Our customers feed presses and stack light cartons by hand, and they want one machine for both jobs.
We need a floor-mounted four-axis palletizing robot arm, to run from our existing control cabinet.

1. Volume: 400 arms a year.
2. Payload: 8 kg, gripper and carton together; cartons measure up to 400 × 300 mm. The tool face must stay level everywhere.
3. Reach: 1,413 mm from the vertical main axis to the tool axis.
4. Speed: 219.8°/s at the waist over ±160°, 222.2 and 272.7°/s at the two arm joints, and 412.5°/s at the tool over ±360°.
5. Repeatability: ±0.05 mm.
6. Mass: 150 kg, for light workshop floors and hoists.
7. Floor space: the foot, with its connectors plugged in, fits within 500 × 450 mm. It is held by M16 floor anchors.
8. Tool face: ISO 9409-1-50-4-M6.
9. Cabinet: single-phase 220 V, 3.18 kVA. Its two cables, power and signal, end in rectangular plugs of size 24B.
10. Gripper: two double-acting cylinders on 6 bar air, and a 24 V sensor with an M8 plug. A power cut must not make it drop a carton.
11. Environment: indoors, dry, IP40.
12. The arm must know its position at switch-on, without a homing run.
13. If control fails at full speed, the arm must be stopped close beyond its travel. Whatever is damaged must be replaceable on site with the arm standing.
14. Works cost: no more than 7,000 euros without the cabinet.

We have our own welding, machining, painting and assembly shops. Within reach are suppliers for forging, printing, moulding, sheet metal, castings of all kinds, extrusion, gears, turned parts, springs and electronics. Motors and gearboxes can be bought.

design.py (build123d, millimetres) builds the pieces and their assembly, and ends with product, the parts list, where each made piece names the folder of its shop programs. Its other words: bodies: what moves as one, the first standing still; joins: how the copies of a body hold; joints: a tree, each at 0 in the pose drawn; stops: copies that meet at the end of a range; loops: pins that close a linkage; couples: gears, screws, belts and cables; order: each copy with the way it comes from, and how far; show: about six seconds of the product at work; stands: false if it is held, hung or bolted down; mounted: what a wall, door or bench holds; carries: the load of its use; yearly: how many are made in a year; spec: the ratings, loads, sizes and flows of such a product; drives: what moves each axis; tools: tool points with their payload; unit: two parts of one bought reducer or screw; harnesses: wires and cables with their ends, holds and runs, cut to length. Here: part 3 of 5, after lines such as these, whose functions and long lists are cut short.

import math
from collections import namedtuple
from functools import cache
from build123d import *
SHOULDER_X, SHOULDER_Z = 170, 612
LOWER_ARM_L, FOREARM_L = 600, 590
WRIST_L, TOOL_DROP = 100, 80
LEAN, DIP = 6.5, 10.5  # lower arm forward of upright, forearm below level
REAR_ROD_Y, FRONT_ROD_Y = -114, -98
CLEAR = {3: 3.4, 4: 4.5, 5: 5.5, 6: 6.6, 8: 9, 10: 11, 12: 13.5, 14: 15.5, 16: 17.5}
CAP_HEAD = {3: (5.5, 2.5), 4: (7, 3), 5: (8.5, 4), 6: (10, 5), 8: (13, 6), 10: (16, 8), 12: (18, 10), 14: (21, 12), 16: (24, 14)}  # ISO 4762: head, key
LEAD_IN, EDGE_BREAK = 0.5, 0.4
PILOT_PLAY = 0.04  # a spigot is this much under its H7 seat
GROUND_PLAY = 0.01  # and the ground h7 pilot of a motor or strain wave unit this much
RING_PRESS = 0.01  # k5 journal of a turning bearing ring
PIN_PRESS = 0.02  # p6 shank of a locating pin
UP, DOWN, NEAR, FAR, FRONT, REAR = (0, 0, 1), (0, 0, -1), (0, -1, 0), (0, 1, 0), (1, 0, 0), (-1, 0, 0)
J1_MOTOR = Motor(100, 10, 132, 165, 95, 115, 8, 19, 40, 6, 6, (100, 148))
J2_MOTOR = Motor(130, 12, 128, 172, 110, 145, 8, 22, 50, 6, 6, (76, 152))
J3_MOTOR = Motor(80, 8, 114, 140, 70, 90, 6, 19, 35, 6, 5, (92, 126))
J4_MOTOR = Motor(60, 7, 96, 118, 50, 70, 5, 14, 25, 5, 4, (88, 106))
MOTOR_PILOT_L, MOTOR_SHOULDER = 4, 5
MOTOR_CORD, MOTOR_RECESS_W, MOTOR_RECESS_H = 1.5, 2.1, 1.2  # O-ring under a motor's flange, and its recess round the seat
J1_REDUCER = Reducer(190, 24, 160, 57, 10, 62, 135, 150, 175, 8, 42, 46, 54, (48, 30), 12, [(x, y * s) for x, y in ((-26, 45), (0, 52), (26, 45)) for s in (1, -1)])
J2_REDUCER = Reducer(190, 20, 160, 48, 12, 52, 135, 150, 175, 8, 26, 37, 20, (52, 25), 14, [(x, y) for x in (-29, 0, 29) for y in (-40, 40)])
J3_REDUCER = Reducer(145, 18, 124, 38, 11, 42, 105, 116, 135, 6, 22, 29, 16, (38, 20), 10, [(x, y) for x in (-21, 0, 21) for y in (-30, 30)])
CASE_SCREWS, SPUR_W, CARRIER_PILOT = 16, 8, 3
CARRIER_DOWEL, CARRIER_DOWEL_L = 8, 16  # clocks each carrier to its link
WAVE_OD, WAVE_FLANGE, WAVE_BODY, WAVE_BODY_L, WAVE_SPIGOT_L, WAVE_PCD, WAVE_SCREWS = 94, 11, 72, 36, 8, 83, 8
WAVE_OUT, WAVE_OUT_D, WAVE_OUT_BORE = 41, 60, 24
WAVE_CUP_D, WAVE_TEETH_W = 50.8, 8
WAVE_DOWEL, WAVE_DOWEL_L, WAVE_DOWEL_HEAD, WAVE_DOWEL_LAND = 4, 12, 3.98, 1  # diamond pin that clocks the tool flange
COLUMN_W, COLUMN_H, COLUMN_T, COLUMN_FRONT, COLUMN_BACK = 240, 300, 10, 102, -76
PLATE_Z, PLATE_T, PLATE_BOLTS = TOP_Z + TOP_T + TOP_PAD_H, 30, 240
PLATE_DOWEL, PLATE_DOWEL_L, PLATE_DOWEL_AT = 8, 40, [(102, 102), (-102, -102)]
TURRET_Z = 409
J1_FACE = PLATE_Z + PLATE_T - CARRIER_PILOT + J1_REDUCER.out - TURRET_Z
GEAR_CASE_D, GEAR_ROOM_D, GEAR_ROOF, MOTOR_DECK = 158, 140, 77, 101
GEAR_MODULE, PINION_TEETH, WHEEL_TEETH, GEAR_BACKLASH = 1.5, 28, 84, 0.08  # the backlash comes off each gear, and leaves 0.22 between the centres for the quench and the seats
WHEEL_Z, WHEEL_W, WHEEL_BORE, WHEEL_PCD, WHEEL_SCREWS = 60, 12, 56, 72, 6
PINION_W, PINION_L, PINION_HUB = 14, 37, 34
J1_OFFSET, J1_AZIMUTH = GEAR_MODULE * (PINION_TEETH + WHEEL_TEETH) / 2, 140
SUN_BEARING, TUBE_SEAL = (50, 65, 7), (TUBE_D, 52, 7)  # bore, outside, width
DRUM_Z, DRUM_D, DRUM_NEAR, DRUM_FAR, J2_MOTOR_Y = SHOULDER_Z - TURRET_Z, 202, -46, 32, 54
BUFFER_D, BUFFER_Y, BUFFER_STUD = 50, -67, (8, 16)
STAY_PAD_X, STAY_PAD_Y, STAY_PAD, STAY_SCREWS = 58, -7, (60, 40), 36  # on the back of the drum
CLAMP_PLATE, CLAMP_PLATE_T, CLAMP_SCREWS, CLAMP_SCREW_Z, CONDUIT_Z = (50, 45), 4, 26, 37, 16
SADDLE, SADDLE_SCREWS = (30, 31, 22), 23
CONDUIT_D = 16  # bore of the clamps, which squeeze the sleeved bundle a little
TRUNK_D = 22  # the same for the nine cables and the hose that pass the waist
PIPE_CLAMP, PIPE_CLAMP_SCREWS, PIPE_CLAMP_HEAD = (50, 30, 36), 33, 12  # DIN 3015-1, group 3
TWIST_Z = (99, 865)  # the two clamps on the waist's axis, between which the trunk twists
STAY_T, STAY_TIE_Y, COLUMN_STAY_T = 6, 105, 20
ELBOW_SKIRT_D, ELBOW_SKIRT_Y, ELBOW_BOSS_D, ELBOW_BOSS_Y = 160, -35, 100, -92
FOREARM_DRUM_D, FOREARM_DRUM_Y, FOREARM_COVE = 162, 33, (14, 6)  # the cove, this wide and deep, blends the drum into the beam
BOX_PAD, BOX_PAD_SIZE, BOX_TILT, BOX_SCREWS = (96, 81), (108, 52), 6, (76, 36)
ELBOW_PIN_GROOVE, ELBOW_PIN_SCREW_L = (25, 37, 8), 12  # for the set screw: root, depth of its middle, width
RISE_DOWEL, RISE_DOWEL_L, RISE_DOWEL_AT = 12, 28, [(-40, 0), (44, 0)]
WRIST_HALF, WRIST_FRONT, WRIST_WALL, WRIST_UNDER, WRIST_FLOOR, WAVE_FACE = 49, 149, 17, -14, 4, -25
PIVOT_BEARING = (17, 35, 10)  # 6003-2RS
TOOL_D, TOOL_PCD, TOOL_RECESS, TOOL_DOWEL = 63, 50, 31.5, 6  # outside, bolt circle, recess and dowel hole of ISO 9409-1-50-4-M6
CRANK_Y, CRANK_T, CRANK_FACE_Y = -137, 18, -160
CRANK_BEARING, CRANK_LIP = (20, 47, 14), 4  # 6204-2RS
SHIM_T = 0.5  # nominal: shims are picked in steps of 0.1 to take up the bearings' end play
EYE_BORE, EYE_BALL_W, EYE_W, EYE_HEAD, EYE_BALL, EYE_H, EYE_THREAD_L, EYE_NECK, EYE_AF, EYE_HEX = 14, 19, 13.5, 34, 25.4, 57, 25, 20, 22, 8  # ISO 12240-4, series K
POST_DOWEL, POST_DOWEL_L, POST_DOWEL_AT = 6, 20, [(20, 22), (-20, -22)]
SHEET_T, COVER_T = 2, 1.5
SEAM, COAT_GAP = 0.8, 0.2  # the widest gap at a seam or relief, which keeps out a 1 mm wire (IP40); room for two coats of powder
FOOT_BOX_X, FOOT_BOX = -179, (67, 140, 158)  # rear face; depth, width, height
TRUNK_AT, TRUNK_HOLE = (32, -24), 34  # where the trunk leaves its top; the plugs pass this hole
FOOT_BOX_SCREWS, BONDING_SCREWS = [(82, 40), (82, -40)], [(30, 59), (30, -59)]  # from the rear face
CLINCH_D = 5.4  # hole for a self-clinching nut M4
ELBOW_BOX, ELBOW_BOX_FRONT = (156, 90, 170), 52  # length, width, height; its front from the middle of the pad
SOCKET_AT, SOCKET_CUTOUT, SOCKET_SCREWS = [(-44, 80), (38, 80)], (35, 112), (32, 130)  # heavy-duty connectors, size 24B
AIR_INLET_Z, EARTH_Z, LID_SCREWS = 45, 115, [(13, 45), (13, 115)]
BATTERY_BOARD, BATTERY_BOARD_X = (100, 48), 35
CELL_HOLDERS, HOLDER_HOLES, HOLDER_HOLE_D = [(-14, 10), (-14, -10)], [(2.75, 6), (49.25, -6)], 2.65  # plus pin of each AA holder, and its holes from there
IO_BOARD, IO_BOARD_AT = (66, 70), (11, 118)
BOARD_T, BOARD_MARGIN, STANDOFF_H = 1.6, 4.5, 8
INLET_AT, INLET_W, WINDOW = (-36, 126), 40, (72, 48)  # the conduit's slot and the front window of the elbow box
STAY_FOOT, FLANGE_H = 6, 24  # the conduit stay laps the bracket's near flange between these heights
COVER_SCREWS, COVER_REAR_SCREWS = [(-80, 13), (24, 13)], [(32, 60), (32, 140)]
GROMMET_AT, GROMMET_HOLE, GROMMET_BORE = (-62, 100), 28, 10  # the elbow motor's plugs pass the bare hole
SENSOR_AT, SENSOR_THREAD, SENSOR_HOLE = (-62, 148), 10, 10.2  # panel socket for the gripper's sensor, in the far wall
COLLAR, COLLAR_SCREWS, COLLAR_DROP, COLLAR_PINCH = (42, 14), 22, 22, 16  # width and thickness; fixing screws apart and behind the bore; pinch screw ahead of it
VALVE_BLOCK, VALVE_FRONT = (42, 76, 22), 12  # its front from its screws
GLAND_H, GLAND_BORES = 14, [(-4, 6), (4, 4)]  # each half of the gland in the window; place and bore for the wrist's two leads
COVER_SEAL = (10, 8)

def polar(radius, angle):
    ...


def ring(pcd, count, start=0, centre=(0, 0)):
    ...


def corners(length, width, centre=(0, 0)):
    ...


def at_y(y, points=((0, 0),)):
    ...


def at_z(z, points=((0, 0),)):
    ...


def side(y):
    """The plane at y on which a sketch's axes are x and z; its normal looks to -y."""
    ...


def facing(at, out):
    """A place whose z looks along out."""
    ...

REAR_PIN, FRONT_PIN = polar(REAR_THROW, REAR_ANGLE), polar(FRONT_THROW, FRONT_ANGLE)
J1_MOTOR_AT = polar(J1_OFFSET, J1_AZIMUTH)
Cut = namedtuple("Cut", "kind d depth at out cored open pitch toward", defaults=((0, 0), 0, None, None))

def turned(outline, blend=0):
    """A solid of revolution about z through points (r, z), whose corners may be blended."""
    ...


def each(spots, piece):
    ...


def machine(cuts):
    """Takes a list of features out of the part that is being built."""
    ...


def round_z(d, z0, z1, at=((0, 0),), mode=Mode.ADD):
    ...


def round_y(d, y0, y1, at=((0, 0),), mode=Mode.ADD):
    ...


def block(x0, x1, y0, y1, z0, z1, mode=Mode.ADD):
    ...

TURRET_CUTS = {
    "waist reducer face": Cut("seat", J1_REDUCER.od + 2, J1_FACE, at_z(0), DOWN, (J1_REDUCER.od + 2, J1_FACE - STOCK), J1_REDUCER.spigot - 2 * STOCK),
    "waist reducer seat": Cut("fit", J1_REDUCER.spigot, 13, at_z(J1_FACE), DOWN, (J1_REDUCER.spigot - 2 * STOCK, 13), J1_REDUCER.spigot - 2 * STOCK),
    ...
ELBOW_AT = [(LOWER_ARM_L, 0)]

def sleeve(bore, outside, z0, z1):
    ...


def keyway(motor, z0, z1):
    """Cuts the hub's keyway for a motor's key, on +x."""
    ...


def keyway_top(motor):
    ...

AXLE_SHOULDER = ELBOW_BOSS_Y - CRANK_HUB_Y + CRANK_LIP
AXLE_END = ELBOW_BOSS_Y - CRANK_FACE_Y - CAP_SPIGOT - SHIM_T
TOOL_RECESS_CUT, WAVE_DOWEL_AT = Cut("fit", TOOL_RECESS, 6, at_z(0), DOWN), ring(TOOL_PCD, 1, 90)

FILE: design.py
def make_flange_dowel():
    """Bought; z = 0 is the top of its round shank. The head bears on two lands at +x and -x, and is free toward the flange's pilot"""
    half, r, land = WAVE_DOWEL_L / 2, WAVE_DOWEL_HEAD / 2, WAVE_DOWEL_LAND / 2
    tip = math.sqrt(r ** 2 - land ** 2) + land / math.tan(math.radians(30))
    waist = tip * math.tan(math.radians(30))
    with BuildPart() as pin:
        round_z(WAVE_DOWEL + PIN_PRESS, -half, 0)
        round_z(WAVE_DOWEL_HEAD, 0, half)
        rims = pin.edges().filter_by(GeomType.CIRCLE).sort_by(Axis.Z)
        chamfer([rims[0], rims[-1]], LEAD_IN)
        with BuildSketch():
            Circle(WAVE_DOWEL)
            Polygon((tip, 0), (0, waist), (-tip, 0), (0, -waist), align=None, mode=Mode.SUBTRACT)
        extrude(amount=half, mode=Mode.SUBTRACT)
    return pin.part


# ================================================================ conduit clamps
SADDLE_AT = [(0, CONDUIT_Z + way * SADDLE_SCREWS / 2) for way in (1, -1)]
CLAMP_PLATE_CUTS = {"saddle screws": Cut("tap through", 3, CLAMP_PLATE_T, at_z(CLAMP_PLATE_T, SADDLE_AT), UP)}
COLLAR_AT = [(way * COLLAR_SCREWS / 2, -COLLAR_DROP) for way in (1, -1)]


def make_clamp_plate():
    with BuildPart() as plate:
        with BuildSketch():
            RectangleRounded(*CLAMP_PLATE, 4, align=(Align.CENTER, Align.MIN))
            with Locations((-CLAMP_SCREWS / 2, CLAMP_SCREW_Z), (CLAMP_SCREWS / 2, CLAMP_SCREW_Z)):
                Circle(CLEAR[5] / 2, mode=Mode.SUBTRACT)
        extrude(amount=CLAMP_PLATE_T)
        machine(CLAMP_PLATE_CUTS)
    return plate.part


def collar(bore):
    """One jaw of a clamp that grips a conduit where it enters a box; each swings on its own screw, and a pinch screw draws the two together."""
    width, thick = COLLAR
    with BuildPart() as jaw:
        with BuildSketch() as outline:
            with Locations((SEAM / 2, -COLLAR_DROP - 6)):
                Rectangle((width - SEAM) / 2, COLLAR_DROP + COLLAR_PINCH + 12, align=Align.MIN)
            fillet(outline.vertices().group_by(Axis.X)[-1], 2)
            Circle(bore / 2, mode=Mode.SUBTRACT)
            with Locations(COLLAR_AT[0]):
                Circle(CLEAR[4] / 2, mode=Mode.SUBTRACT)
        extrude(amount=thick)
        machine({"pinch screw": Cut("drill", CLEAR[4], width, [(width / 2, COLLAR_PINCH, thick / 2)], FRONT)})
    return jaw.part


def make_trunk_collar():
    return collar(TRUNK_D)


def make_conduit_collar():
    return collar(CONDUIT_D)


STAY_TOP, PIPE_CLAMP_AT = TWIST_Z[1] - SHOULDER_Z, [(way * PIPE_CLAMP_SCREWS / 2, 0) for way in (1, -1)]
COLUMN_STAY_CUTS = {"clamp screws": Cut("tap", 6, 13, [(PIPE_CLAMP[2] / 2, y, COLUMN_STAY_T / 2) for y, _ in PIPE_CLAMP_AT], REAR)}
TURRET_STAY_CUTS = {"clamp screws": Cut("tap through", 6, STAY_T, [(x, PIPE_CLAMP[2] / 2, STAY_TOP) for x, _ in PIPE_CLAMP_AT], NEAR)}


def make_column_stay():
    """Holds the trunk's lower clamp on the waist's axis, which is the origin"""
    with BuildPart() as stay:
        block(PIPE_CLAMP[2] / 2, COLUMN_FRONT - COLUMN_T, -PIPE_CLAMP[0] / 2, PIPE_CLAMP[0] / 2, 0, COLUMN_STAY_T)
        machine(COLUMN_STAY_CUTS)
    return stay.part


def make_turret_stay():
    """Holds the upper clamp on the axis, and has two fingers to which the trunk is tied on its way down; z = 0 is level with the shoulder"""
    half, mid, tab, tip = PIPE_CLAMP[1] / 2, STAY_PAD_X - STAY_T / 2, (PIPE_CLAMP[2] + STAY_T) / 2, STAY_TIE_Y + 18
    heel, near, far = STAY_PAD_Y - STAY_PAD[0] / 2, 36, 70
    with BuildPart() as stay:
        with BuildSketch(Plane.YZ.offset(STAY_PAD_X)) as outline:
            Polygon((heel, -half), (tip, -half), (tip, half), (far, half), (far, STAY_TOP - half), (tip, STAY_TOP - half), (tip, STAY_TOP + half),
                    (near, STAY_TOP + half), (near, half), (heel, half), align=None)
            fillet(outline.vertices(), 5)
            with Locations(*[(y, 0) for _, y, _ in TURRET_CUTS["stay screws"].at]):
                Circle(CLEAR[8] / 2, mode=Mode.SUBTRACT)
            with Locations(*corners(16, STAY_TOP, (STAY_TIE_Y, STAY_TOP / 2))):
                SlotOverall(14, STAY_T, rotation=90, mode=Mode.SUBTRACT)
        extrude(amount=-STAY_T)
        folded(Plane.XY, STAY_T, STAY_TOP - half, STAY_TOP + half, (mid, far), (mid, tab), (-PIPE_CLAMP[0] / 2, tab))
        machine(TURRET_STAY_CUTS)
    return stay.part


# ================================================================ boxes and boards
def folded(plane, t, start, end, *points):
    """Adds sheet of thickness t whose middle runs through points on a plane, bent at an inside radius of t, from start to end along the plane's normal."""
    with BuildSketch(plane.offset(start)) as section:
        with BuildLine():
            FilletPolyline(*points, radius=1.5 * t)
        trace(line_width=t)
    extrude(section.sketch, amount=end - start, dir=plane.z_dir)


def board_holes(size, centre=(0, 0)):
    return corners(size[0] - 2 * BOARD_MARGIN, size[1] - 2 * BOARD_MARGIN, centre)


FLOOR_END = FOOT_BOX_SCREWS[0][0] + 10
CHASSIS_CUTS = {
    "socket screws": Cut("drill", CLINCH_D, SHEET_T, [(0, *at) for centre in SOCKET_AT for at in corners(*SOCKET_SCREWS, centre)], REAR),
    "lid screws": Cut("drill", CLINCH_D, SHEET_T, at_y(FOOT_BOX[1] / 2 - COVER_T, LID_SCREWS), FAR),
}
BATTERY_STANDOFFS = board_holes(BATTERY_BOARD[::-1], (BATTERY_BOARD_X, 0))
STANDOFF_D = 4.2
CHASSIS_POSTS = {"earth stud": Cut("drill", 4, SHEET_T, [(0, 0, EARTH_Z)], REAR), "standoffs": Cut("drill", STANDOFF_D, SHEET_T, at_z(0, BATTERY_STANDOFFS), DOWN)}


def make_foot_box():
    """Floor, back and top of the connector box; the origin lies under the middle of its back."""
    depth, width, height = FOOT_BOX
    mid, inner = SHEET_T / 2, width / 2 - COVER_T
    with BuildPart() as box:
        folded(Plane.XZ, SHEET_T, 0.3 - inner, inner - 0.3, (FLOOR_END, mid), (mid, mid), (mid, height - mid), (depth - COVER_T - SEAM, height - mid))
        block(0, SHEET_T, inner - 5, inner, 30 - SEAM, height - 30 + SEAM, Mode.SUBTRACT)  # reliefs beside the tab
        folded(Plane.XY, SHEET_T, 30, height - 30, (mid, inner - 6), (mid, inner - mid), (22, inner - mid))
        with BuildSketch(Plane.YZ):
            with Locations(*SOCKET_AT):
                RectangleRounded(*SOCKET_CUTOUT, 2)
            with Locations((0, AIR_INLET_Z)):
                Circle(6.25)
        extrude(amount=SHEET_T, mode=Mode.SUBTRACT)
        round_z(TRUNK_HOLE, height - SHEET_T, height, [TRUNK_AT], Mode.SUBTRACT)
        round_z(CLEAR[4], height - SHEET_T, height, [(TRUNK_AT[0] - x, TRUNK_AT[1] - y) for x, y in COLLAR_AT], Mode.SUBTRACT)
        round_z(CLEAR[6], 0, SHEET_T, FOOT_BOX_SCREWS + BONDING_SCREWS, Mode.SUBTRACT)
        machine(CHASSIS_CUTS | CHASSIS_POSTS)
    return box.part


def make_foot_box_lid():
    depth, width, height = FOOT_BOX
    front, flank, foot = depth - COVER_T / 2, (width - COVER_T) / 2, width / 2 - 15
    with BuildPart() as lid:
        folded(Plane.XY, COVER_T, SHEET_T + 0.5, height, (0, -flank), (front, -flank), (front, flank), (0, flank))
        block(depth - COVER_T, depth, -foot - SEAM, foot + SEAM, 0, SHEET_T + 4, Mode.SUBTRACT)  # reliefs beside the foot
        folded(Plane.XZ, COVER_T, -foot, foot, (front, SHEET_T + 6), (front, SHEET_T + COVER_T / 2), (FLOOR_END, SHEET_T + COVER_T / 2))
        round_z(CLEAR[6] + 0.4, 0, 5, FOOT_BOX_SCREWS, Mode.SUBTRACT)
        round_y(CLEAR[4] + 0.5, 0, width, LID_SCREWS, Mode.SUBTRACT)
    return lid.part


ELBOW_BOX_REAR, FLANGE_Y = ELBOW_BOX_FRONT - ELBOW_BOX[0], COVER_T + COAT_GAP - ELBOW_BOX[1] / 2
BRACKET_CUTS = {
    "cover screws": Cut("drill", CLINCH_D, SHEET_T, at_y(FLANGE_Y, COVER_SCREWS), NEAR),
    "rear cover screws": Cut("drill", CLINCH_D, SHEET_T, [(ELBOW_BOX_REAR + COVER_T, *at) for at in COVER_REAR_SCREWS], REAR),
}
BRACKET_POSTS = {"standoffs": Cut("drill", STANDOFF_D, SHEET_T, at_y(ELBOW_BOX[1] / 2, board_holes(IO_BOARD, IO_BOARD_AT)), FAR)}
GLAND_CUTS = {"screws": Cut("drill", CLEAR[5], GLAND_H, at_z(0, ring(BOX_SCREWS[1], 2, 90)), UP)}


def make_elbow_bracket():
    """Floor and far wall of the elbow box."""
    _, width, height = ELBOW_BOX
    mid = SHEET_T / 2
    far, near, rear = width / 2 - mid, FLANGE_Y + mid, ELBOW_BOX_REAR + COVER_T
    with BuildPart() as bracket:
        folded(Plane.YZ, SHEET_T, rear + SEAM, ELBOW_BOX_FRONT - COVER_T - SEAM, (far, height - COVER_T - 0.5), (far, mid), (near, mid), (near, FLANGE_H))
        block(rear, rear + 5, far - mid, far + mid, 45 - SEAM, height - 15 + SEAM, Mode.SUBTRACT)  # reliefs beside the tab
        folded(Plane.XY, SHEET_T, 45, height - 15, (rear + 6, far), (rear + mid, far), (rear + mid, far - 21))
        round_z(CLEAR[5], 0, SHEET_T, corners(*BOX_SCREWS), Mode.SUBTRACT)
        round_y(GROMMET_HOLE, 0, width, [GROMMET_AT], Mode.SUBTRACT)
        round_y(SENSOR_HOLE, 0, width, [SENSOR_AT], Mode.SUBTRACT)
        machine(BRACKET_CUTS | BRACKET_POSTS)
    return bracket.part


def make_conduit_stay():
    """Fills the cover's slot and carries the conduit's collar, whose bore is the origin."""
    with BuildPart() as stay:
        with BuildSketch():
            with Locations((0, STAY_FOOT - INLET_AT[1])):
                RectangleRounded(INLET_W - SEAM, INLET_AT[1] - STAY_FOOT - 12, 3, align=(Align.CENTER, Align.MIN))
            with Locations(*COLLAR_AT, (0, COVER_SCREWS[0][1] - INLET_AT[1])):  # the lowest hole takes the plug weld
                Circle(CLEAR[4] / 2, mode=Mode.SUBTRACT)
        extrude(amount=SHEET_T)
    return stay.part


def make_elbow_cover():
    _, width, height = ELBOW_BOX
    mid, corner = COVER_T / 2, 2 * COVER_T
    near, front, rear = mid - width / 2, ELBOW_BOX_FRONT - mid, ELBOW_BOX_REAR + mid
    with BuildPart() as cover:
        folded(Plane.XY, COVER_T, 0.5, height - corner - 0.5, (front, width / 2), (front, near), (rear, near), (rear, width / 2))
        folded(Plane.YZ, COVER_T, ELBOW_BOX_REAR + corner + 0.5, ELBOW_BOX_FRONT - corner - 0.5, (near, height - 10), (near, height - mid), (width / 2, height - mid))
        for x in (front, rear):  # the ends rise to close the corners
            block(x - mid, x + mid, near + corner + 1, width / 2, height - 10, height - COVER_T - 0.3)
        block(rear + mid + 0.3, front - mid - 0.3, near + corner + 1, width / 2, height - COVER_T, height)
        with BuildSketch(side(0)):
            with Locations((INLET_AT[0], 0)):
                SlotCenterToCenter(2 * INLET_AT[1], INLET_W, rotation=90)
            with Locations(*COVER_SCREWS):
                Circle(CLEAR[4] / 2 + 0.25)
        extrude(amount=width, mode=Mode.SUBTRACT)
        with BuildSketch(Plane.YZ):
            RectangleRounded(WINDOW[0], 2 * WINDOW[1], 4)
        extrude(amount=width, mode=Mode.SUBTRACT)
        with BuildSketch(Plane.YZ):
            with Locations(*COVER_REAR_SCREWS):
                Circle(CLEAR[4] / 2 + 0.25)
        extrude(amount=ELBOW_BOX_REAR, mode=Mode.SUBTRACT)
    return cover.part

def make_lead_gland():
    """One of two halves that lie on the valve manifold, close the cover's window above it, and grip the wrist's leads; z = 0 is their joint."""
    with BuildPart() as gland:
        block(-VALVE_FRONT, VALVE_FRONT, -VALVE_BLOCK[1] / 2, VALVE_BLOCK[1] / 2, -GLAND_H, 0)
        for y, bore in GLAND_BORES:
            with Locations((0, y)):
                Cylinder(bore / 2, 2 * VALVE_FRONT, rotation=(0, 90, 0), mode=Mode.SUBTRACT)
        machine(GLAND_CUTS)
    return gland.part


def bare_board(size):
    with BuildPart() as board:
        with BuildSketch():
            Rectangle(*size)
            with Locations(*board_holes(size)):
                Circle(1.6, mode=Mode.SUBTRACT)
        extrude(amount=BOARD_T)
    return board.part


def make_battery_board():
    """Keeps the four absolute encoders counting while the cabinet is off"""
    with BuildPart() as board:
        add(bare_board(BATTERY_BOARD))
        round_z(HOLDER_HOLE_D, 0, BOARD_T, [(x + u, y + v) for x, y in CELL_HOLDERS for u, v in HOLDER_HOLES], Mode.SUBTRACT)
    return board.part


def make_io_board():
    """Switches the gripper valves, and feeds and reads the sensor of the user's gripper through a socket in the box's wall"""
    return bare_board(IO_BOARD)


# ================================================================ servo motors, bought
SOCKET_D, SOCKET_H, SOCKET_SPREAD = 14, 7, 12
END_SHIELD_AT = 100  # on the shoulder motor
ANGLED_PLUG = (20, 24, 15, 24)  # width, length, height, reach of its cable nose
POWER_PLUG, ENCODER_PLUG = (32, 44), (24, 30)  # the straight plugs of the two large motors: diameter, length
O_CORD, O_GROOVE_W, O_GROOVE_H = 2, 2.8, 1.6


def motor_bearing_size(motor):
    return motor.shaft + 6, round(0.2 * motor.frame) + motor.shaft + 6, round(0.1 * motor.frame) + 2


def motor_zones(motor):
    """Where the stator, the brake and the encoder begin and end."""
    front = motor_bearing_size(motor)[2]
    brake = round(0.2 * motor.body)
    rear = motor.body - front - 3
    return (front + 4, rear - brake - 3), (rear - brake, rear), (motor.body, motor.length - 7)


def motor_sockets(motor):
    """The power and the encoder socket, on the motor's +y side."""
    if motor is J2_MOTOR:
        return [facing((0, motor.frame / 2, motor.sockets[0]), FAR), facing((0, 0.4 * motor.frame, motor.sockets[1]), FAR)]
    return [facing((way * SOCKET_SPREAD, motor.frame / 2, z), FAR) for way, z in zip((-1, 1), motor.sockets)]


def make_motor_housing(motor):
    half, (journal, outside, width) = motor.frame / 2, motor_bearing_size(motor)
    stator, brake, _ = motor_zones(motor)
    relief, pilot = CAP_HEAD[motor.screw][0] / 2 + 1.5, (motor.pilot - GROUND_PLAY) / 2
    with BuildPart() as housing:
        with BuildSketch():
            RectangleRounded(motor.frame, motor.frame, 0.1 * motor.frame)
        extrude(amount=motor.body)
        if motor is J2_MOTOR:
            with BuildSketch(Plane.XY.offset(motor.body)):  # finned encoder cap
                Circle(half - 20)
                with PolarLocations(half - 18, 30):
                    Rectangle(10, 4)
            extrude(amount=motor.length - motor.body)
        else:
            with BuildSketch(Plane.XY.offset(motor.body)):
                RectangleRounded(motor.frame - 2, motor.frame - 2, 0.1 * motor.frame)
            extrude(amount=motor.length - motor.body)
            chamfer(housing.edges().group_by(Axis.Z)[-1], 2)
        with BuildSketch(Plane.XY.offset(motor.flange)):
            if motor is J2_MOTOR:  # a round belly between the corner ribs
                with PolarLocations(half, 4):
                    Rectangle(half, half)
                Circle(half - 1, mode=Mode.SUBTRACT)
            elif motor is J1_MOTOR:  # cooling grooves
                with PolarLocations(half, 4):
                    with Locations((0, 0.45 * half), (0, -0.45 * half)):
                        Rectangle(12, 0.12 * half)
            with PolarLocations(motor.pcd / 2 + (20 - relief) * math.sqrt(2), 4, 45):  # the corners make way for the fixing screws
                RectangleRounded(40, 40, relief, rotation=45)
        extrude(amount=motor.length, mode=Mode.SUBTRACT)
        if motor is J2_MOTOR:  # the ribs end at the seam of the round end shield
            add(sleeve(motor.frame - 2, 2 * motor.frame, END_SHIELD_AT, motor.body), mode=Mode.SUBTRACT)
            add(sleeve(motor.frame - 3, 2 * motor.frame, END_SHIELD_AT, END_SHIELD_AT + SEAM), mode=Mode.SUBTRACT)
        add(turned([(0, 0), (pilot, 0), (pilot, 0.3 - MOTOR_PILOT_L), (pilot - 0.3, -MOTOR_PILOT_L), (0, -MOTOR_PILOT_L)]))
        round_z(CLEAR[motor.screw], 0, motor.flange, ring(motor.pcd, 4, 45), Mode.SUBTRACT)
        with Locations(*motor_sockets(motor)):
            Box(16, 16, 8, align=(Align.CENTER, Align.CENTER, Align.MAX))
            Cylinder(SOCKET_D / 2, SOCKET_H, align=(Align.CENTER, Align.CENTER, Align.MIN))
        add(turned([(0, -MOTOR_PILOT_L), (journal / 2 + 0.2, -MOTOR_PILOT_L), (journal / 2 + 0.2, 1), (outside / 2, 1), (outside / 2, stator[0] - 2), (0.4 * motor.frame, stator[0] - 2),
                    (0.4 * motor.frame, brake[1]), (outside / 2, brake[1]), (outside / 2, brake[1] + width), (journal / 2 + 1, brake[1] + width), (journal / 2 + 1, motor.body),
                    (0.3 * motor.frame, motor.body), (0.3 * motor.frame, motor.length - 3), (0, motor.length - 3)]), mode=Mode.SUBTRACT)
    return housing.part


def make_motor_stator(motor):
    (z0, z1), r = motor_zones(motor)[0], motor.frame / 100
    with BuildPart() as stator:
        add(sleeve(48 * r, 80 * r, z0 + 10, z1 - 10))
        add(sleeve(52 * r, 72 * r, z0, z1))  # end windings
    return stator.part


def key_place(motor):
    """The middle of the floor of the shaft's keyway, and the key's length."""
    return facing((keyway_top(motor) - 0.3 - motor.key, 0, -(motor.shaft_l + MOTOR_SHOULDER) / 2), FRONT), motor.shaft_l - MOTOR_SHOULDER - 6


def make_motor_key(motor):
    """DIN 6885 A, where it lies in the motor's shaft."""
    place, length = key_place(motor)
    with BuildPart() as key:
        with BuildSketch(Plane(origin=place.position, x_dir=UP, z_dir=FRONT)):
            SlotOverall(length, motor.key)
        extrude(amount=motor.key)
    return key.part


def make_motor_rotor(motor):
    stator, _, encoder = motor_zones(motor)
    with BuildPart() as rotor:
        round_z(motor.shaft - 0.01, -motor.shaft_l, 0)
        chamfer(rotor.edges().sort_by(Axis.Z)[0], LEAD_IN)
        round_z(motor_bearing_size(motor)[0] - 0.06, -MOTOR_SHOULDER, motor.body - 2)
        round_z(0.46 * motor.frame, stator[0] + 10, stator[1] - 10)  # magnets
        round_z(8, 0, encoder[1] - 3)
        add(make_motor_key(motor), mode=Mode.SUBTRACT)
        round_z(motor.end_screw, -motor.shaft_l, 18 - motor.shaft_l, mode=Mode.SUBTRACT)
    return rotor.part


def make_motor_brake(motor):
    (z0, z1), journal = motor_zones(motor)[1], motor_bearing_size(motor)[0]
    with BuildPart() as brake:
        add(sleeve(journal + 1, 0.74 * motor.frame, z0, z1))
        add(sleeve(0.6 * motor.frame, motor.frame, z0 + 3, z0 + 6), mode=Mode.SUBTRACT)  # the friction disc, between plate and armature
    return brake.part


def make_motor_encoder(motor):
    z0, z1 = motor_zones(motor)[2]
    with BuildPart() as encoder:
        round_z(0.55 * min(motor.frame, 85), z0, z1)
        round_z(8.2, z0, z1 - 2, mode=Mode.SUBTRACT)
    return encoder.part


def make_motor_bearing(motor):
    journal, outside, width = motor_bearing_size(motor)
    return sleeve(journal, outside, 0, width)


def motor_bearings(place, motor):
    bearing = make_motor_bearing(motor)
    return [place * Pos(0, 0, z) * bearing for z in (1, motor_zones(motor)[1][1])]


def make_angled_plug():
    """Its cable leaves along +y."""
    width, length, height, reach = ANGLED_PLUG
    with BuildPart() as plug:
        with BuildSketch():
            RectangleRounded(width, length, 3)
        extrude(amount=height)
        chamfer(plug.edges().group_by(Axis.Z)[-1], 1.5)
        round_y(10, 0, reach, [(0, height / 2)])
        round_z(SOCKET_D, 0, SOCKET_H, mode=Mode.SUBTRACT)
    return plug.part


def make_straight_plug(d, length):
    return turned([(SOCKET_D / 2, 0), (d / 2 - 3, 0), (d / 2 - 3, 0.45 * length), (d / 2, 0.45 * length), (d / 2, length - 1), (d / 2 - 1, length), (0, length), (0, SOCKET_H), (SOCKET_D / 2, SOCKET_H)])


# ================================================================ cycloidal reducers, bought; their teeth and pins are drawn as pitch circles
ECCENTRIC, CARRIER_T, CARRIER_THREAD_L, LIP_SQUEEZE = 1.3, 23, 21, 1


def disc_zone(reducer):
    """From the carrier's output flange to its hold flange."""
    return CARRIER_T - reducer.out, 0


def case_holes(reducer):
    return ring(reducer.pcd, CASE_SCREWS, 180 / CASE_SCREWS)


def crank_d(reducer):
    return round(0.16 * reducer.carrier)


def crank_holes(reducer):
    return ring(2 * reducer.throw, 2)


def carrier_posts(reducer):
    return [(0, way * (reducer.throw + 2)) for way in (1, -1)]


def make_reducer_case(reducer):
    r, spigot = reducer.od / 2, (reducer.spigot - PILOT_PLAY) / 2
    z0, z1 = disc_zone(reducer)
    with BuildPart() as case:
        add(turned([(reducer.bore / 2, -reducer.front), (spigot - 1, -reducer.front), (spigot, 1 - reducer.front), (spigot, -reducer.flange), (r - 1, -reducer.flange), (r, 1 - reducer.flange),
                    (r, -0.5), (r - 0.5, 0), (spigot, 0), (spigot, reducer.rear - 1), (spigot - 1, reducer.rear), (reducer.bore / 2, reducer.rear)]))
        add(sleeve(reducer.carrier + 4, reducer.bore, z0, z1))  # ring of pins
        add(sleeve(reducer.spigot - 2 * O_GROOVE_H, reducer.od, 4, 4 + O_GROOVE_W), mode=Mode.SUBTRACT)
        round_z(CLEAR[reducer.screw], -reducer.flange, 0, case_holes(reducer), Mode.SUBTRACT)
    return case.part


def make_reducer_carrier(reducer):
    z0, z1 = disc_zone(reducer)
    with BuildPart() as carrier:
        round_z(reducer.carrier - 0.06, -reducer.out, z0)
        chamfer(carrier.edges().sort_by(Axis.Z)[0], LEAD_IN)
        round_z(crank_d(reducer) + 4, z0, z1, carrier_posts(reducer))
        round_z(reducer.carrier - 0.06, z1, reducer.rear + 2)
        round_z(reducer.hole, -reducer.out, reducer.rear + 2, mode=Mode.SUBTRACT)
        round_z(crank_d(reducer), -reducer.out, reducer.rear + 2, crank_holes(reducer), Mode.SUBTRACT)
        round_z(reducer.out_screw, -reducer.out, CARRIER_THREAD_L - reducer.out, reducer.out_at, Mode.SUBTRACT)
        round_z(CARRIER_DOWEL, -reducer.out, CARRIER_DOWEL_L / 2 - reducer.out, [reducer.dowel_at], Mode.SUBTRACT)
        for hole, at in ((reducer.hole, [(0, 0)]), (crank_d(reducer), crank_holes(reducer))):  # an O-ring round each opening keeps the grease from the screws
            with Locations(*at_z(-reducer.out, at)):
                add(sleeve(hole + 3 * O_CORD - O_GROOVE_W, hole + 3 * O_CORD + O_GROOVE_W, 0, O_GROOVE_H), mode=Mode.SUBTRACT)
        if reducer is J1_REDUCER:
            round_z(SUN_BEARING[1], reducer.rear + 2 - SUN_BEARING[2], reducer.rear + 2, mode=Mode.SUBTRACT)
    return carrier.part


def make_cycloid_disc(reducer):
    """The lower of the two; the upper lies half a turn on."""
    z0, z1 = disc_zone(reducer)
    with BuildPart() as disc:
        with BuildSketch(Plane.XY.offset(z0 + 0.2)):
            with Locations((ECCENTRIC, 0)):
                Circle(reducer.carrier / 2 + 1.9 - ECCENTRIC)
                Circle(reducer.hole / 2 + 2, mode=Mode.SUBTRACT)
                with Locations(*crank_holes(reducer)):
                    Circle(crank_d(reducer) / 2 + 3, mode=Mode.SUBTRACT)
                with Locations(*carrier_posts(reducer)):
                    Circle(crank_d(reducer) / 2 + 4, mode=Mode.SUBTRACT)
        extrude(amount=(z1 - z0) / 2 - 0.4)
    return disc.part


def make_reducer_crank(reducer):
    """A crankshaft with its two eccentrics and its spur gear."""
    z0, z1 = disc_zone(reducer)
    with BuildPart() as crank:
        round_z(crank_d(reducer), z0 - 12, reducer.rear + 3)
        round_z(crank_d(reducer) + 6, z0, (z0 + z1) / 2, [(ECCENTRIC, 0)])
        round_z(crank_d(reducer) + 6, (z0 + z1) / 2, z1, [(-ECCENTRIC, 0)])
        round_z(2 * reducer.throw - reducer.sun - 0.2, reducer.rear + 3, reducer.rear + 3 + SPUR_W)
    return crank.part


def make_main_bearing(reducer):
    return sleeve(reducer.carrier, reducer.bore, 0, 10)


def make_lip_seal(bore, outside, width):
    r, wall = bore / 2, (outside - bore) / 2
    return turned([(r + a * wall, b * width) for a, b in ((0.25, 0), (1, 0), (1, 1), (0.75, 1), (0.75, 0.3), (0.42, 0.3), (0.42, 0.9), (0.25, 0.9), (0, 0.7), (0.25, 0.3))])


def cycloid_discs(place, reducer):
    disc, (z0, z1) = make_cycloid_disc(reducer), disc_zone(reducer)
    return [place * disc, place * Location((0, 0, (z1 - z0) / 2), 180) * disc]


def reducer_cranks(place, reducer):
    crank = make_reducer_crank(reducer)
    return [place * Pos(*at) * crank for at in crank_holes(reducer)]


def main_bearings(place, reducer):
    bearing, (z0, z1) = make_main_bearing(reducer), disc_zone(reducer)
    return [place * Pos(0, 0, z) * bearing for z in (z0 - 10, z1)]


def output_seal(place, reducer):
    return place * Pos(0, 0, 1 - reducer.front) * make_lip_seal(reducer.carrier - 2 * LIP_SQUEEZE, reducer.bore, 6)


def input_gear_l(reducer, gap):
    """From the motor's face to the end of the gear; gap lies between that face and the reducer's."""
    return gap - reducer.rear - 2


def make_input_gear(reducer, motor, gap):
    with BuildPart() as gear:
        round_z(motor.shaft + 13, -motor.shaft_l - 6, -MOTOR_SHOULDER)
        round_z(reducer.sun, -input_gear_l(reducer, gap), -motor.shaft_l)
        chamfer(gear.edges().sort_by(Axis.Z)[0], 1)
        round_z(motor.shaft, -motor.shaft_l - 1, 0, mode=Mode.SUBTRACT)
        round_z(CLEAR[motor.end_screw], -gap, 0, mode=Mode.SUBTRACT)
        keyway(motor, -motor.shaft_l - 1, 0)
    return gear.part


def make_centre_gear():
    """The hollow input gear of the waist reducer, flanged for the wheel."""
    wheel, roof, rear = WHEEL_Z - J1_FACE, GEAR_ROOF - J1_FACE, J1_REDUCER.rear + 2
    with BuildPart() as gear:
        round_z(SUN_BEARING[0] - 0.06, rear - SUN_BEARING[2] + 0.5, rear + 0.5)
        round_z(J1_REDUCER.sun, rear + 0.5, wheel)
        round_z(WHEEL_PCD + 12, wheel - 8, wheel)
        round_z(WHEEL_BORE - GROUND_PLAY, wheel, roof)
        round_z(SUN_BEARING[0] + RING_PRESS, roof, roof + SUN_BEARING[2])
        round_z(J1_REDUCER.hole, 0, MOTOR_DECK, mode=Mode.SUBTRACT)
        round_z(5, wheel - 8, wheel, ring(WHEEL_PCD, WHEEL_SCREWS), Mode.SUBTRACT)
    return gear.part


# ================================================================ strain wave unit, bought
WAVE_RACE = (WAVE_OUT_D / 2, -30, 3)  # radius, height and half-diagonal of the crossed rollers' track
WAVE_CUP_L = 22
OLDHAM_D, OLDHAM_HUB, OLDHAM_Z, OLDHAM_DOG, OLDHAM_FLOAT = 32, 22, (14, 18), (6, 3), 0.3  # the coupling that lets the generator centre itself


def make_crossed_rollers(play=0.0):
    r, z, half = WAVE_RACE
    return turned([(r - half - play, z), (r, z - half - play), (r + half + play, z), (r, z + half + play)])


def make_wave_housing():
    """Circular spline and outer race in one."""
    r, body = WAVE_OD / 2, (WAVE_BODY - GROUND_PLAY) / 2
    with BuildPart() as housing:
        add(turned([(WAVE_OUT_D / 2 + 0.05, -WAVE_BODY_L), (body - 0.5, -WAVE_BODY_L), (body, 0.5 - WAVE_BODY_L), (body, -17), (body - 0.5, -16.5), (body, -16), (body, -WAVE_FLANGE),
                    (r - 0.5, -WAVE_FLANGE), (r, 0.5 - WAVE_FLANGE), (r, 0), (body, 0), (body, WAVE_SPIGOT_L - 0.5), (body - 0.5, WAVE_SPIGOT_L),
                    (WAVE_CUP_D / 2 + 0.1, WAVE_SPIGOT_L), (WAVE_CUP_D / 2 + 0.1, 0), (WAVE_OUT_D / 2 + 0.05, 0)]))
        add(sleeve(WAVE_BODY - 2 * O_GROOVE_H, WAVE_OD, 3, 3 + O_GROOVE_W), mode=Mode.SUBTRACT)
        add(make_crossed_rollers(), mode=Mode.SUBTRACT)
        round_z(CLEAR[5], -WAVE_FLANGE, 0, ring(WAVE_PCD, WAVE_SCREWS, 180 / WAVE_SCREWS), Mode.SUBTRACT)
        round_z(4, -WAVE_BODY_L - 2.5, -WAVE_BODY_L, ring(WAVE_BODY - 6, 16))  # heads of the screws that close the race
    return housing.part


def make_wave_output():
    with BuildPart() as output:
        add(sleeve(WAVE_OUT_BORE, WAVE_OUT_D, -WAVE_OUT, -WAVE_CUP_L))
        add(make_crossed_rollers(0.05), mode=Mode.SUBTRACT)
        round_z(4, -WAVE_OUT, 9 - WAVE_OUT, ring(TOOL_PCD, 8, 22.5), Mode.SUBTRACT)
        round_z(WAVE_DOWEL, -WAVE_OUT, WAVE_DOWEL_L / 2 - WAVE_OUT, WAVE_DOWEL_AT, Mode.SUBTRACT)
    return output.part


def make_flexspline():
    r = WAVE_CUP_D / 2
    return turned([(0, -WAVE_CUP_L), (16, -WAVE_CUP_L), (16, 1 - WAVE_CUP_L), (r - 2, 1 - WAVE_CUP_L), (r, 3 - WAVE_CUP_L), (r, WAVE_TEETH_W), (r - 0.8, WAVE_TEETH_W),
                   (r - 0.8, 3.4 - WAVE_CUP_L), (r - 2.4, 1.8 - WAVE_CUP_L), (16, 1.8 - WAVE_CUP_L), (16, 5 - WAVE_CUP_L), (0, 5 - WAVE_CUP_L)])


def make_wave_generator():
    width, height = OLDHAM_DOG
    with BuildPart() as plug:
        round_z(WAVE_CUP_D - 1.7, 0, WAVE_TEETH_W)
        round_z(OLDHAM_D, 0, OLDHAM_Z[0])
        round_z(OLDHAM_HUB + 2 * OLDHAM_FLOAT, 0, OLDHAM_Z[0], mode=Mode.SUBTRACT)
        round_z(OLDHAM_HUB + 5, 0, 1.5, mode=Mode.SUBTRACT)
        block(-OLDHAM_D, OLDHAM_D, -width / 2, width / 2, OLDHAM_Z[0] - height, OLDHAM_Z[0], Mode.SUBTRACT)
    return plug.part


def make_oldham_ring():
    (width, height), (low, high) = OLDHAM_DOG, OLDHAM_Z
    with BuildPart() as slider:
        round_z(OLDHAM_D, low, high)
        block(-OLDHAM_D, OLDHAM_D, -width / 2, width / 2, low - height, low)
        block(-width / 2, width / 2, -OLDHAM_D, OLDHAM_D, high, high + height)
        add(sleeve(OLDHAM_HUB + 2 * OLDHAM_FLOAT, OLDHAM_D, 0, high + height), mode=Mode.INTERSECT)
    return slider.part


def make_oldham_hub():
    width, height = OLDHAM_DOG
    top, floor = WRIST_FLOOR - WAVE_FACE - MOTOR_SHOULDER, WRIST_FLOOR - WAVE_FACE - J4_MOTOR.shaft_l - 1
    with BuildPart() as hub:
        round_z(OLDHAM_D, OLDHAM_Z[1], top)
        block(-width / 2, width / 2, -OLDHAM_D, OLDHAM_D, OLDHAM_Z[1], OLDHAM_Z[1] + height, Mode.SUBTRACT)
        round_z(OLDHAM_HUB, 0, top)
        round_z(OLDHAM_HUB + 4, 0, 1.5)
        round_z(J4_MOTOR.shaft, floor, top, mode=Mode.SUBTRACT)
        round_z(CLEAR[J4_MOTOR.end_screw], 0, top, mode=Mode.SUBTRACT)
        keyway(J4_MOTOR, floor, top)
    return hub.part


# ================================================================ other bought parts
def make_rod_end():
    """The ball's centre is the origin, its bore runs along y, the shank along -z."""
    with BuildPart() as body:
        round_y(EYE_HEAD, -EYE_W / 2, EYE_W / 2)
        fillet(body.edges().filter_by(GeomType.CIRCLE), 0.15 * EYE_W)
        round_z(EYE_NECK, -EYE_H, -(EYE_BALL + EYE_HEAD) / 4)
        with BuildSketch(Plane.XY.offset(-EYE_H)):
            RegularPolygon(EYE_AF / 2, 6, major_radius=False)
        extrude(amount=EYE_HEX)
        round_z(EYE_BORE, -EYE_H, EYE_THREAD_L - EYE_H, mode=Mode.SUBTRACT)
        for way in (1, -1):  # the race lies a little below the eye's faces
            round_y(0.7 * EYE_BALL + 0.3 * EYE_HEAD, way * 0.45 * EYE_W, way * 0.55 * EYE_W, mode=Mode.SUBTRACT)
        Sphere(EYE_BALL / 2 + 0.03, mode=Mode.SUBTRACT)
    return body.part


def make_rod_end_ball():
    with BuildPart() as ball:
        Sphere(EYE_BALL / 2)
        Box(EYE_BALL, EYE_BALL_W, EYE_BALL, mode=Mode.INTERSECT)
        round_y(EYE_BORE, -EYE_BALL_W / 2, EYE_BALL_W / 2, mode=Mode.SUBTRACT)
    return ball.part


def make_inner_ring(bore, outside, width):
    return sleeve(bore, bore + 0.32 * (outside - bore), 0, width)


def make_outer_ring(bore, outside, width):
    with BuildPart() as outer:
        add(sleeve(bore + 0.32 * (outside - bore) + 0.1, outside, 0, width))
        chamfer(outer.edges().filter_by(GeomType.CIRCLE).sort_by(SortBy.RADIUS)[-2:], 0.3)
    return outer.part


CLIP_BEND, CLIP_GAP = 1, 0.2


def make_p_clip(d, width, band, reach, hole):
    """The bundle runs along y above the origin; the screw is at x = reach."""
    loop, bend, end = (d + band) / 2, CLIP_BEND + band / 2, reach + width / 2
    centre, upper = loop + band / 2, 1.5 * band + CLIP_GAP
    fall = math.degrees(math.asin((centre - upper - bend) / (loop + bend)))
    knee = polar(loop + bend, fall)[0]
    with BuildPart() as clip:
        with BuildLine(Plane.XZ) as path:
            Line((end, band / 2), (0, band / 2))
            CenterArc((0, centre), loop, -90, -270 - fall)
            CenterArc((knee, upper + bend), bend, 180 - fall, 90 + fall)
            Line((knee, upper), (end, upper))
        with BuildSketch(Plane(origin=(end, 0, band / 2), x_dir=FAR, z_dir=REAR)):
            Rectangle(width, band)
        sweep(path=path.line)
        round_z(hole, 0, centre, [(reach, 0)], Mode.SUBTRACT)
        fillet(clip.edges().filter_by(Axis.Z).group_by(Axis.X)[-1], 0.4 * width)
    return clip.part


def p_clips(screws, clip):
    return each([screw * Pos(-clip.reach, 0) for screw in screws], make_p_clip(*clip))


def make_clamp_saddle():
    with BuildPart() as saddle:
        with BuildSketch():
            RectangleRounded(*SADDLE[:2], 2)
            with Locations((0, SADDLE_SCREWS / 2), (0, -SADDLE_SCREWS / 2)):
                Circle(CLEAR[3] / 2, mode=Mode.SUBTRACT)
        extrude(amount=SADDLE[2])
        with BuildSketch(Plane.YZ):
            SlotOverall(2 * CONDUIT_D, CONDUIT_D, rotation=90)
        extrude(amount=SADDLE[0], both=True, mode=Mode.SUBTRACT)
    return saddle.part


def make_pipe_clamp():
    """One half; the bundle runs along y through the origin."""
    length, width, height = PIPE_CLAMP
    with BuildPart() as half:
        with BuildSketch(Plane.XY.offset(0.3)):
            RectangleRounded(length, width, 6)
        extrude(amount=height / 2 - 0.3)
        round_y(TRUNK_D, -width, width, mode=Mode.SUBTRACT)
        round_z(CLEAR[6], 0, height, PIPE_CLAMP_AT, Mode.SUBTRACT)
        round_z(11, PIPE_CLAMP_HEAD, height, PIPE_CLAMP_AT, Mode.SUBTRACT)
    return half.part


def make_buffer(length):
    with BuildPart() as buffer:
        round_z(BUFFER_D, 0, length)
        fillet(buffer.edges().sort_by(Axis.Z)[-1], 4)
        chamfer(buffer.edges().sort_by(Axis.Z)[0], 1)
        round_z(BUFFER_STUD[0], -BUFFER_STUD[1], 0)
    return buffer.part


def make_grease_plug():
    with BuildPart() as plug:
        round_z(14, 0, 3)
        round_z(10, -8, 0)
        key_socket(5, 3, 5)
    return plug.part


def make_grommet():
    r, bore = GROMMET_HOLE / 2, GROMMET_BORE / 2
    return turned([(bore, -2), (r + 3, -2), (r + 3, 0), (r, 0), (r, SHEET_T), (r + 3, SHEET_T), (r + 3, SHEET_T + 2), (bore, SHEET_T + 2)])


# Panel socket M8, coding A, three contacts (IEC 61076-2-104); z = 0 is the wall's outside
SENSOR_FACE, SENSOR_TAIL, SENSOR_CUP, SENSOR_MATE, SENSOR_WELL, SENSOR_NUT = 3, 12, 3, 8, 7, (12, 2.5)
SENSOR_PINS = dict(zip(("1", "3", "4"), ring(3.4, 3, 30)))


def make_sensor_socket():
    """With its insert, contacts and solder cups."""
    with BuildPart() as socket:
        round_z(13, 0, SENSOR_FACE)
        chamfer(socket.edges().sort_by(Axis.Z)[-1], 0.4)
        round_z(SENSOR_THREAD, -SENSOR_TAIL, 0)
        round_z(SENSOR_MATE, SENSOR_FACE - SENSOR_WELL, SENSOR_FACE, mode=Mode.SUBTRACT)
        round_z(5.4, -SENSOR_TAIL, SENSOR_FACE - 0.5)
        round_z(1, SENSOR_FACE - SENSOR_WELL, SENSOR_FACE, SENSOR_PINS.values(), Mode.SUBTRACT)
        round_z(1.4, -SENSOR_TAIL - SENSOR_CUP, -SENSOR_TAIL, SENSOR_PINS.values())
    return socket.part


def make_sensor_nut():
    with BuildPart() as nut:
        with BuildSketch():
            RegularPolygon(SENSOR_NUT[0] / 2, 6, major_radius=False)
            Circle(SENSOR_THREAD / 2, mode=Mode.SUBTRACT)
        extrude(amount=SENSOR_NUT[1])
    return nut.part


def make_cover_seal():
    """A strip of foam under the cover's top edge, which closes the two corners where its bends meet"""
    with BuildPart() as strip:
        block(0, ELBOW_BOX[0] - 2 * COVER_T, 0, COVER_SEAL[0], -COVER_SEAL[1], 0)
    return strip.part


SOCKET_FLANGE_T, SOCKET_WELL = 4, 12


def make_cabinet_socket():
    """Bulkhead housing 24B with its insert and two locking levers; its length lies along y."""
    with BuildPart() as socket:
        with BuildSketch():
            RectangleRounded(43, 140, 4)
            with Locations(*corners(*SOCKET_SCREWS)):
                Circle(CLEAR[4] / 2, mode=Mode.SUBTRACT)
        extrude(amount=SOCKET_FLANGE_T)
        with BuildSketch():
            RectangleRounded(41, 116, 4)
        extrude(amount=28)
        for way in (1, -1):
            block(-11, 11, way * 58, way * 68, SOCKET_FLANGE_T, 74)
        block(-16, 16, -54, 54, 0, SOCKET_WELL, Mode.SUBTRACT)
    return socket.part


def make_socket_hood():
    with BuildPart() as hood:
        with BuildSketch(Plane.XY.offset(28)):
            RectangleRounded(41, 116, 4)
        extrude(amount=54)
        fillet(hood.edges().group_by(Axis.Z)[-1], 3)
        block(-17, 17, -54, 54, 28, 78, Mode.SUBTRACT)
    return hood.part


def make_inlet_nut():
    with BuildPart() as nut:
        with BuildSketch():
            RegularPolygon(7.5, 6, major_radius=False)
            Circle(6, mode=Mode.SUBTRACT)
        extrude(amount=4)
    return nut.part


def make_air_inlet():
    """Bulkhead union for 4 mm tube."""
    with BuildPart() as union:
        round_z(12, -14, 12)
        add(make_inlet_nut())
        round_z(4, -14, 12, mode=Mode.SUBTRACT)
    return union.part


VALVE_REAR, VALVE_Y, VALVE_PORT_Z, COIL_L, COIL_W = VALVE_FRONT - VALVE_BLOCK[0], (-28, 28), 11, 26, 15
COIL_AT = [(VALVE_REAR, y, VALVE_BLOCK[2] + z) for y in VALVE_Y for z in (8, 24)]
VALVE_MOUTHS = [facing((VALVE_REAR, 0, VALVE_PORT_Z), REAR), *[facing((VALVE_FRONT, y, VALVE_PORT_Z), FRONT) for y in (-28, -9, 9, 28)]]


def make_valve_manifold():
    """Two 5/2 valves on their manifold; the origin lies between its two screws. Each has a coil for either way, and stays as it is without power."""
    _, width, height = VALVE_BLOCK
    with BuildPart() as manifold:
        block(VALVE_REAR, VALVE_FRONT, -width / 2, width / 2, 0, height)
        for y in VALVE_Y:
            block(VALVE_REAR, -VALVE_FRONT - 1, y - 8, y + 8, height, height + 32)
        for x, y, z in COIL_AT:
            block(x - COIL_L, x, y - 3, y + 3, z - 3, z + 3)  # armature tube and its cap
            block(x - COIL_L - 2, x - COIL_L, y - 5, y + 5, z - 3, z + 3)
        with Locations(*VALVE_MOUTHS):
            Cylinder(2.5, 6, align=(Align.CENTER, Align.CENTER, Align.MAX), mode=Mode.SUBTRACT)
        round_z(CLEAR[5], 0, height, ring(BOX_SCREWS[1], 2, 90), Mode.SUBTRACT)
    return manifold.part


def make_valve_coil():
    with BuildPart() as coil:
        block(-COIL_L, 0, -COIL_W / 2, COIL_W / 2, -COIL_W / 2, COIL_W / 2)
        fillet(coil.edges().filter_by(Axis.X), 2)
        block(-COIL_L, 0, -3, 3, -3, 3, Mode.SUBTRACT)
    return coil.part


def make_valve_fitting():
    return turned([(1.2, -4), (2.5, -4), (2.5, 0), (6, 0), (6, 7), (4, 7), (4, 8), (5.5, 8), (5.5, 10), (2, 10), (2, 1), (1.2, 1)])


# ================================================================ standard parts
# Cap screws are of grade 12.9, and are tightened as for 8.8 where they bear on or in aluminium. Every screw without a lock nut or toothed washer is set with medium threadlocker.
HARDWARE = {
    "Plate bolt": "ISO4762 M16x35", "Waist carrier screw": "ISO4762 M12x30", "Waist case screw": "ISO4762 M8x35", "Tube screw": "ISO4762 M4x12",
    "Wheel screw": "ISO4762 M5x14", "Pinion screw": "ISO4762 M6x20", "Waist motor screw": "ISO4762 M8x20", "Stop screw": "ISO4762 M6x20",
    "Shoulder case screw": "ISO4762 M8x35", "Shoulder motor screw": "ISO4762 M8x25", "Shoulder gear screw": "ISO4762 M6x50",
    "Shoulder hub screw": "ISO4762 M14x35", "Shoulder hub washer": "ISO7089 M14", "Post screw": "ISO4762 M6x16",
    "Elbow case screw": "ISO4762 M6x30", "Elbow motor screw": "ISO4762 M6x20", "Elbow gear screw": "ISO4762 M5x30",
    "Elbow hub screw": "ISO4762 M10x35", "Elbow hub washer": "ISO7089 M10", "Axle screw": "ISO4762 M5x16", "Axle end screw": "ISO7380 M6x16",
    "Wave unit screw": "ISO4762 M5x20", "Flange motor screw": "ISO4762 M5x16", "Wave generator screw": "ISO4762 M4x16", "Tool flange screw": "ISO4762 M4x16",
    "Shaft set screw": "ISO4026 M6x16", "Stop set screw": f"ISO4026 M6x{ELBOW_PIN_SCREW_L}", "Pin nut": "ISO7040 M10", "Pin washer": "ISO7089 M10", "Right lock nut": "ISO4035 M14",
    "Crank cap screw": "ISO10642 M3x10", "Pivot cap screw": "ISO10642 M3x10", "Core cap screw": "ISO10642 M3x10",
    "Clamp screw": "ISO7380 M5x10", "Saddle screw": "ISO7380 M3x25", "Deck clip screw": "ISO7380 M4x10", "Conduit clip screw": "ISO7380 M4x10", "Lead clip screw": "ISO7380 M4x10",
    "Stay screw": "ISO4762 M8x16", "Pipe clamp screw": "ISO4762 M6x40", "Collar screw": "ISO7380 M4x20", "Pinch screw": "ISO4762 M4x50", "Collar nut": "ISO4032 M4", "Pinch nut": "ISO4032 M4",
    "Foot box screw": "ISO4762 M6x16", "Bonding screw": "ISO4762 M6x12", "Lid screw": "ISO7380 M4x6", "Socket screw": "ISO4762 M4x10", "Earth stud": "STUD M4x12", "Earth nut": "ISO4032 M4",
    "Bracket screw": "ISO7380 M5x20", "Valve screw": "ISO4762 M5x70", "Cover screw": "ISO7380 M4x6", "Clinch nut": "CLINCH M4",
    "Standoff": f"STANDOFF M3x{STANDOFF_H}", "Board screw": "ISO7380 M3x6",
    "Large case O-ring": "ORING 156x2", "Small case O-ring": "ORING 120x2", "Large crank O-ring": "ORING 26x2", "Small crank O-ring": "ORING 21x2",
    "Waist bore O-ring": "ORING 46x2", "Shoulder bore O-ring": "ORING 30x2", "Elbow bore O-ring": "ORING 26x2",
    **{f"{joint} motor O-ring": f"ORING {motor.pilot}x{MOTOR_CORD}" for joint, motor in (("Waist", J1_MOTOR), ("Shoulder", J2_MOTOR), ("Elbow", J3_MOTOR), ("Flange", J4_MOTOR))},
    "Wave unit O-ring": "ORING 68x2", "Tube O-ring": "ORING 36x2",
    "Plate dowel": f"ISO2338 {PLATE_DOWEL}x{PLATE_DOWEL_L}", "Carrier dowel": f"ISO2338 {CARRIER_DOWEL}x{CARRIER_DOWEL_L}", "Post dowel": f"ISO2338 {POST_DOWEL}x{POST_DOWEL_L}",
    "Rise stop dowel": f"ISO2338 {RISE_DOWEL}x{RISE_DOWEL_L}",
}
NUTS = {"ISO4032": (7, 3.2), "ISO4035": (21, 7), "ISO7040": (16, 8.4)}  # across flats and height of the one size used of each
# washers: bore, outside, thickness
PLAIN_WASHERS = {10: (10.5, 20, 2), 14: (15, 28, 2.5)}
EARTH_WASHER, BRACKET_WASHER, BONDING_WASHER = (4.3, 8, 0.5), (5.3, 10, 0.6), (6.4, 11, 0.7)  # their teeth cut through the coating, for the protective earth
CRANK_SHIM, PIVOT_SHIM = (37, CRANK_BEARING[1], SHIM_T), (25, PIVOT_BEARING[1], SHIM_T)
END_WASHER, LUG_T = (6.6, 25, 3), 1


def make_washer(bore, outside, thick):
    return sleeve(bore, outside, 0, thick)


def key_socket(across, top, depth):
    with BuildSketch(Plane.XY.offset(top)) as hexagon:
        RegularPolygon(across / 2, 6, major_radius=False)
    extrude(hexagon.sketch, amount=-depth, mode=Mode.SUBTRACT)


@cache
def make_standard(name):
    standard, size = name.split()
    d, length = [*map(float, size.lstrip("M").split("x")), 0][:2]
    with BuildPart() as part:
        if standard in ("ISO4762", "ISO7380", "ISO10642", "ISO4026"):
            round_z(d, -length, 0)
            chamfer(part.edges().sort_by(Axis.Z)[0], min(0.12 * d, 0.6))
        if standard == "ISO4762":
            round_z(CAP_HEAD[d][0], 0, d)
            chamfer(part.edges().sort_by(Axis.Z)[-1], 0.09 * d)
            key_socket(CAP_HEAD[d][1], d, 0.55 * d)
        elif standard == "ISO7380":
            round_z(1.9 * d, 0, 0.55 * d)
            fillet(part.edges().sort_by(Axis.Z)[-1], 0.48 * d)
            key_socket(0.62 * d, 0.55 * d, 0.35 * d)
        elif standard == "ISO10642":
            add(turned([(0, 0), (1.12 * d, 0), (0, -1.12 * d)]))
            key_socket(0.66 * d, 0, 0.4 * d)
        elif standard == "ISO4026":
            key_socket(d / 2, 0, 0.6 * d)
        elif standard in NUTS:
            across, height = NUTS[standard]
            with BuildSketch():
                RegularPolygon(across / 2, 6, major_radius=False)
            extrude(amount=height)
            if standard == "ISO7040":
                round_z(across - 1, height, height + 3)
            round_z(d, 0, 2 * height, mode=Mode.SUBTRACT)
        elif standard == "ISO7089":
            add(make_washer(*PLAIN_WASHERS[d]))
        elif standard == "CLINCH":
            add(sleeve(d, 7.9, 0, 2))
            add(sleeve(d, CLINCH_D, -0.9, 0))
        elif standard in ("STUD", "ISO2338"):
            round_z(d, 0, length)
            chamfer(part.edges().filter_by(GeomType.CIRCLE), 0.1 * d)
        elif standard == "STANDOFF":
            add(sleeve(d, STANDOFF_D, 0, length))
        elif standard == "ORING":
            Torus((d + length) / 2 + 0.2, length / 2)  # stretched a little in its groove
    return part.part


def fitted(name, frame, spots):
    """Copies of a standard part at places within a frame."""
    return [frame * spot * make_standard(HARDWARE[name]) for spot in spots]


# ================================================================ where the links stand
def lifted(z):
    return Pos(0, 0, z)


def on_axis(y, out=FAR, at=(0, 0)):
    """A place on a level axis."""
    return facing((at[0], y, at[1]), out)


def point(frame, *at):
    return [round(v, 3) for v in (frame * Pos(*at)).position]


def heading(frame, way=UP):
    return [round(v, 5) for v in (frame * Pos(*way)).position - frame.position]


PLATE, TURRET = lifted(PLATE_Z), lifted(TURRET_Z)
SHOULDER = Pos(SHOULDER_X, 0, SHOULDER_Z)
LOWER = SHOULDER * Rot(0, LEAN - 90, 0)
ELBOW = Pos((LOWER * Pos(LOWER_ARM_L, 0)).position)
FORE = ELBOW * Rot(0, DIP, 0)
WRIST = Pos((FORE * Pos(FOREARM_L, 0)).position)
REAR_ROD = SHOULDER * Pos(REAR_PIN[0], REAR_ROD_Y, REAR_PIN[1]) * Rot(0, LEAN - 90, 0)
FRONT_ROD = ELBOW * Pos(FRONT_PIN[0], FRONT_ROD_Y, FRONT_PIN[1]) * Rot(0, DIP, 0)
RIGHT_ENDS = [REAR_ROD, FRONT_ROD]
LEFT_ENDS = [REAR_ROD * Pos(LOWER_ARM_L, 0) * Rot(0, 180, 0), FRONT_ROD * Pos(FOREARM_L, 0) * Rot(0, 180, 0)]
POST_PIN, HORN_PIN = SHOULDER * on_axis(REAR_ROD_Y, FAR, REAR_PIN), WRIST * on_axis(FRONT_ROD_Y, FAR, FRONT_PIN)
CRANK_PINS = [ELBOW * on_axis(REAR_ROD_Y, NEAR, REAR_PIN), ELBOW * on_axis(FRONT_ROD_Y, NEAR, FRONT_PIN)]

J1_CASE = TURRET * lifted(J1_FACE)
J1_CARRIER = J1_CASE * Rot(0, 0, 90)
J1_DRIVE = TURRET * Location((*J1_MOTOR_AT, MOTOR_DECK), J1_AZIMUTH - 180)
J2_CASE, J2_CARRIER, J2_DRIVE = SHOULDER * on_axis(DRUM_NEAR), LOWER * on_axis(DRUM_NEAR), SHOULDER * on_axis(J2_MOTOR_Y)
J3_CASE, J3_CARRIER = FORE * on_axis(-FOREARM_DRUM_Y), LOWER * on_axis(-FOREARM_DRUM_Y, FAR, ELBOW_AT[0])
J3_DRIVE = FORE * on_axis(FOREARM_DRUM_Y + 1) * Rot(0, 0, 90)

J1_OUT, J2_OUT, J3_OUT = J1_CARRIER * lifted(-J1_REDUCER.out), J2_CARRIER * lifted(-J2_REDUCER.out), J3_CARRIER * lifted(-J3_REDUCER.out)
J2_GAP, J3_GAP = J2_MOTOR_Y - DRUM_NEAR, 2 * FOREARM_DRUM_Y + 1
J4_UNIT, J4_DRIVE, TOOL = WRIST * Pos(WRIST_L, 0, WAVE_FACE), WRIST * Pos(WRIST_L, 0, WRIST_FLOOR), WRIST * Pos(WRIST_L, 0, -TOOL_DROP)
MESH = Rot(0, 0, J1_AZIMUTH * WHEEL_TEETH / PINION_TEETH % (360 / PINION_TEETH) + 180 / PINION_TEETH)  # turns the pinion's teeth into the wheel's gaps
PINION = J1_DRIVE * lifted(-MOTOR_SHOULDER - PINION_L)
AXLE = LOWER * on_axis(ELBOW_BOSS_Y, NEAR, ELBOW_AT[0])
CRANK_BEARINGS = [AXLE * lifted(z) for z in (AXLE_SHOULDER, AXLE_END - CRANK_BEARING[2])]
PIVOT_SIDES = [WRIST * on_axis(0, out) for out in (NEAR, FAR)]
HUB_CAP = ELBOW * on_axis(CRANK_FACE_Y, NEAR)
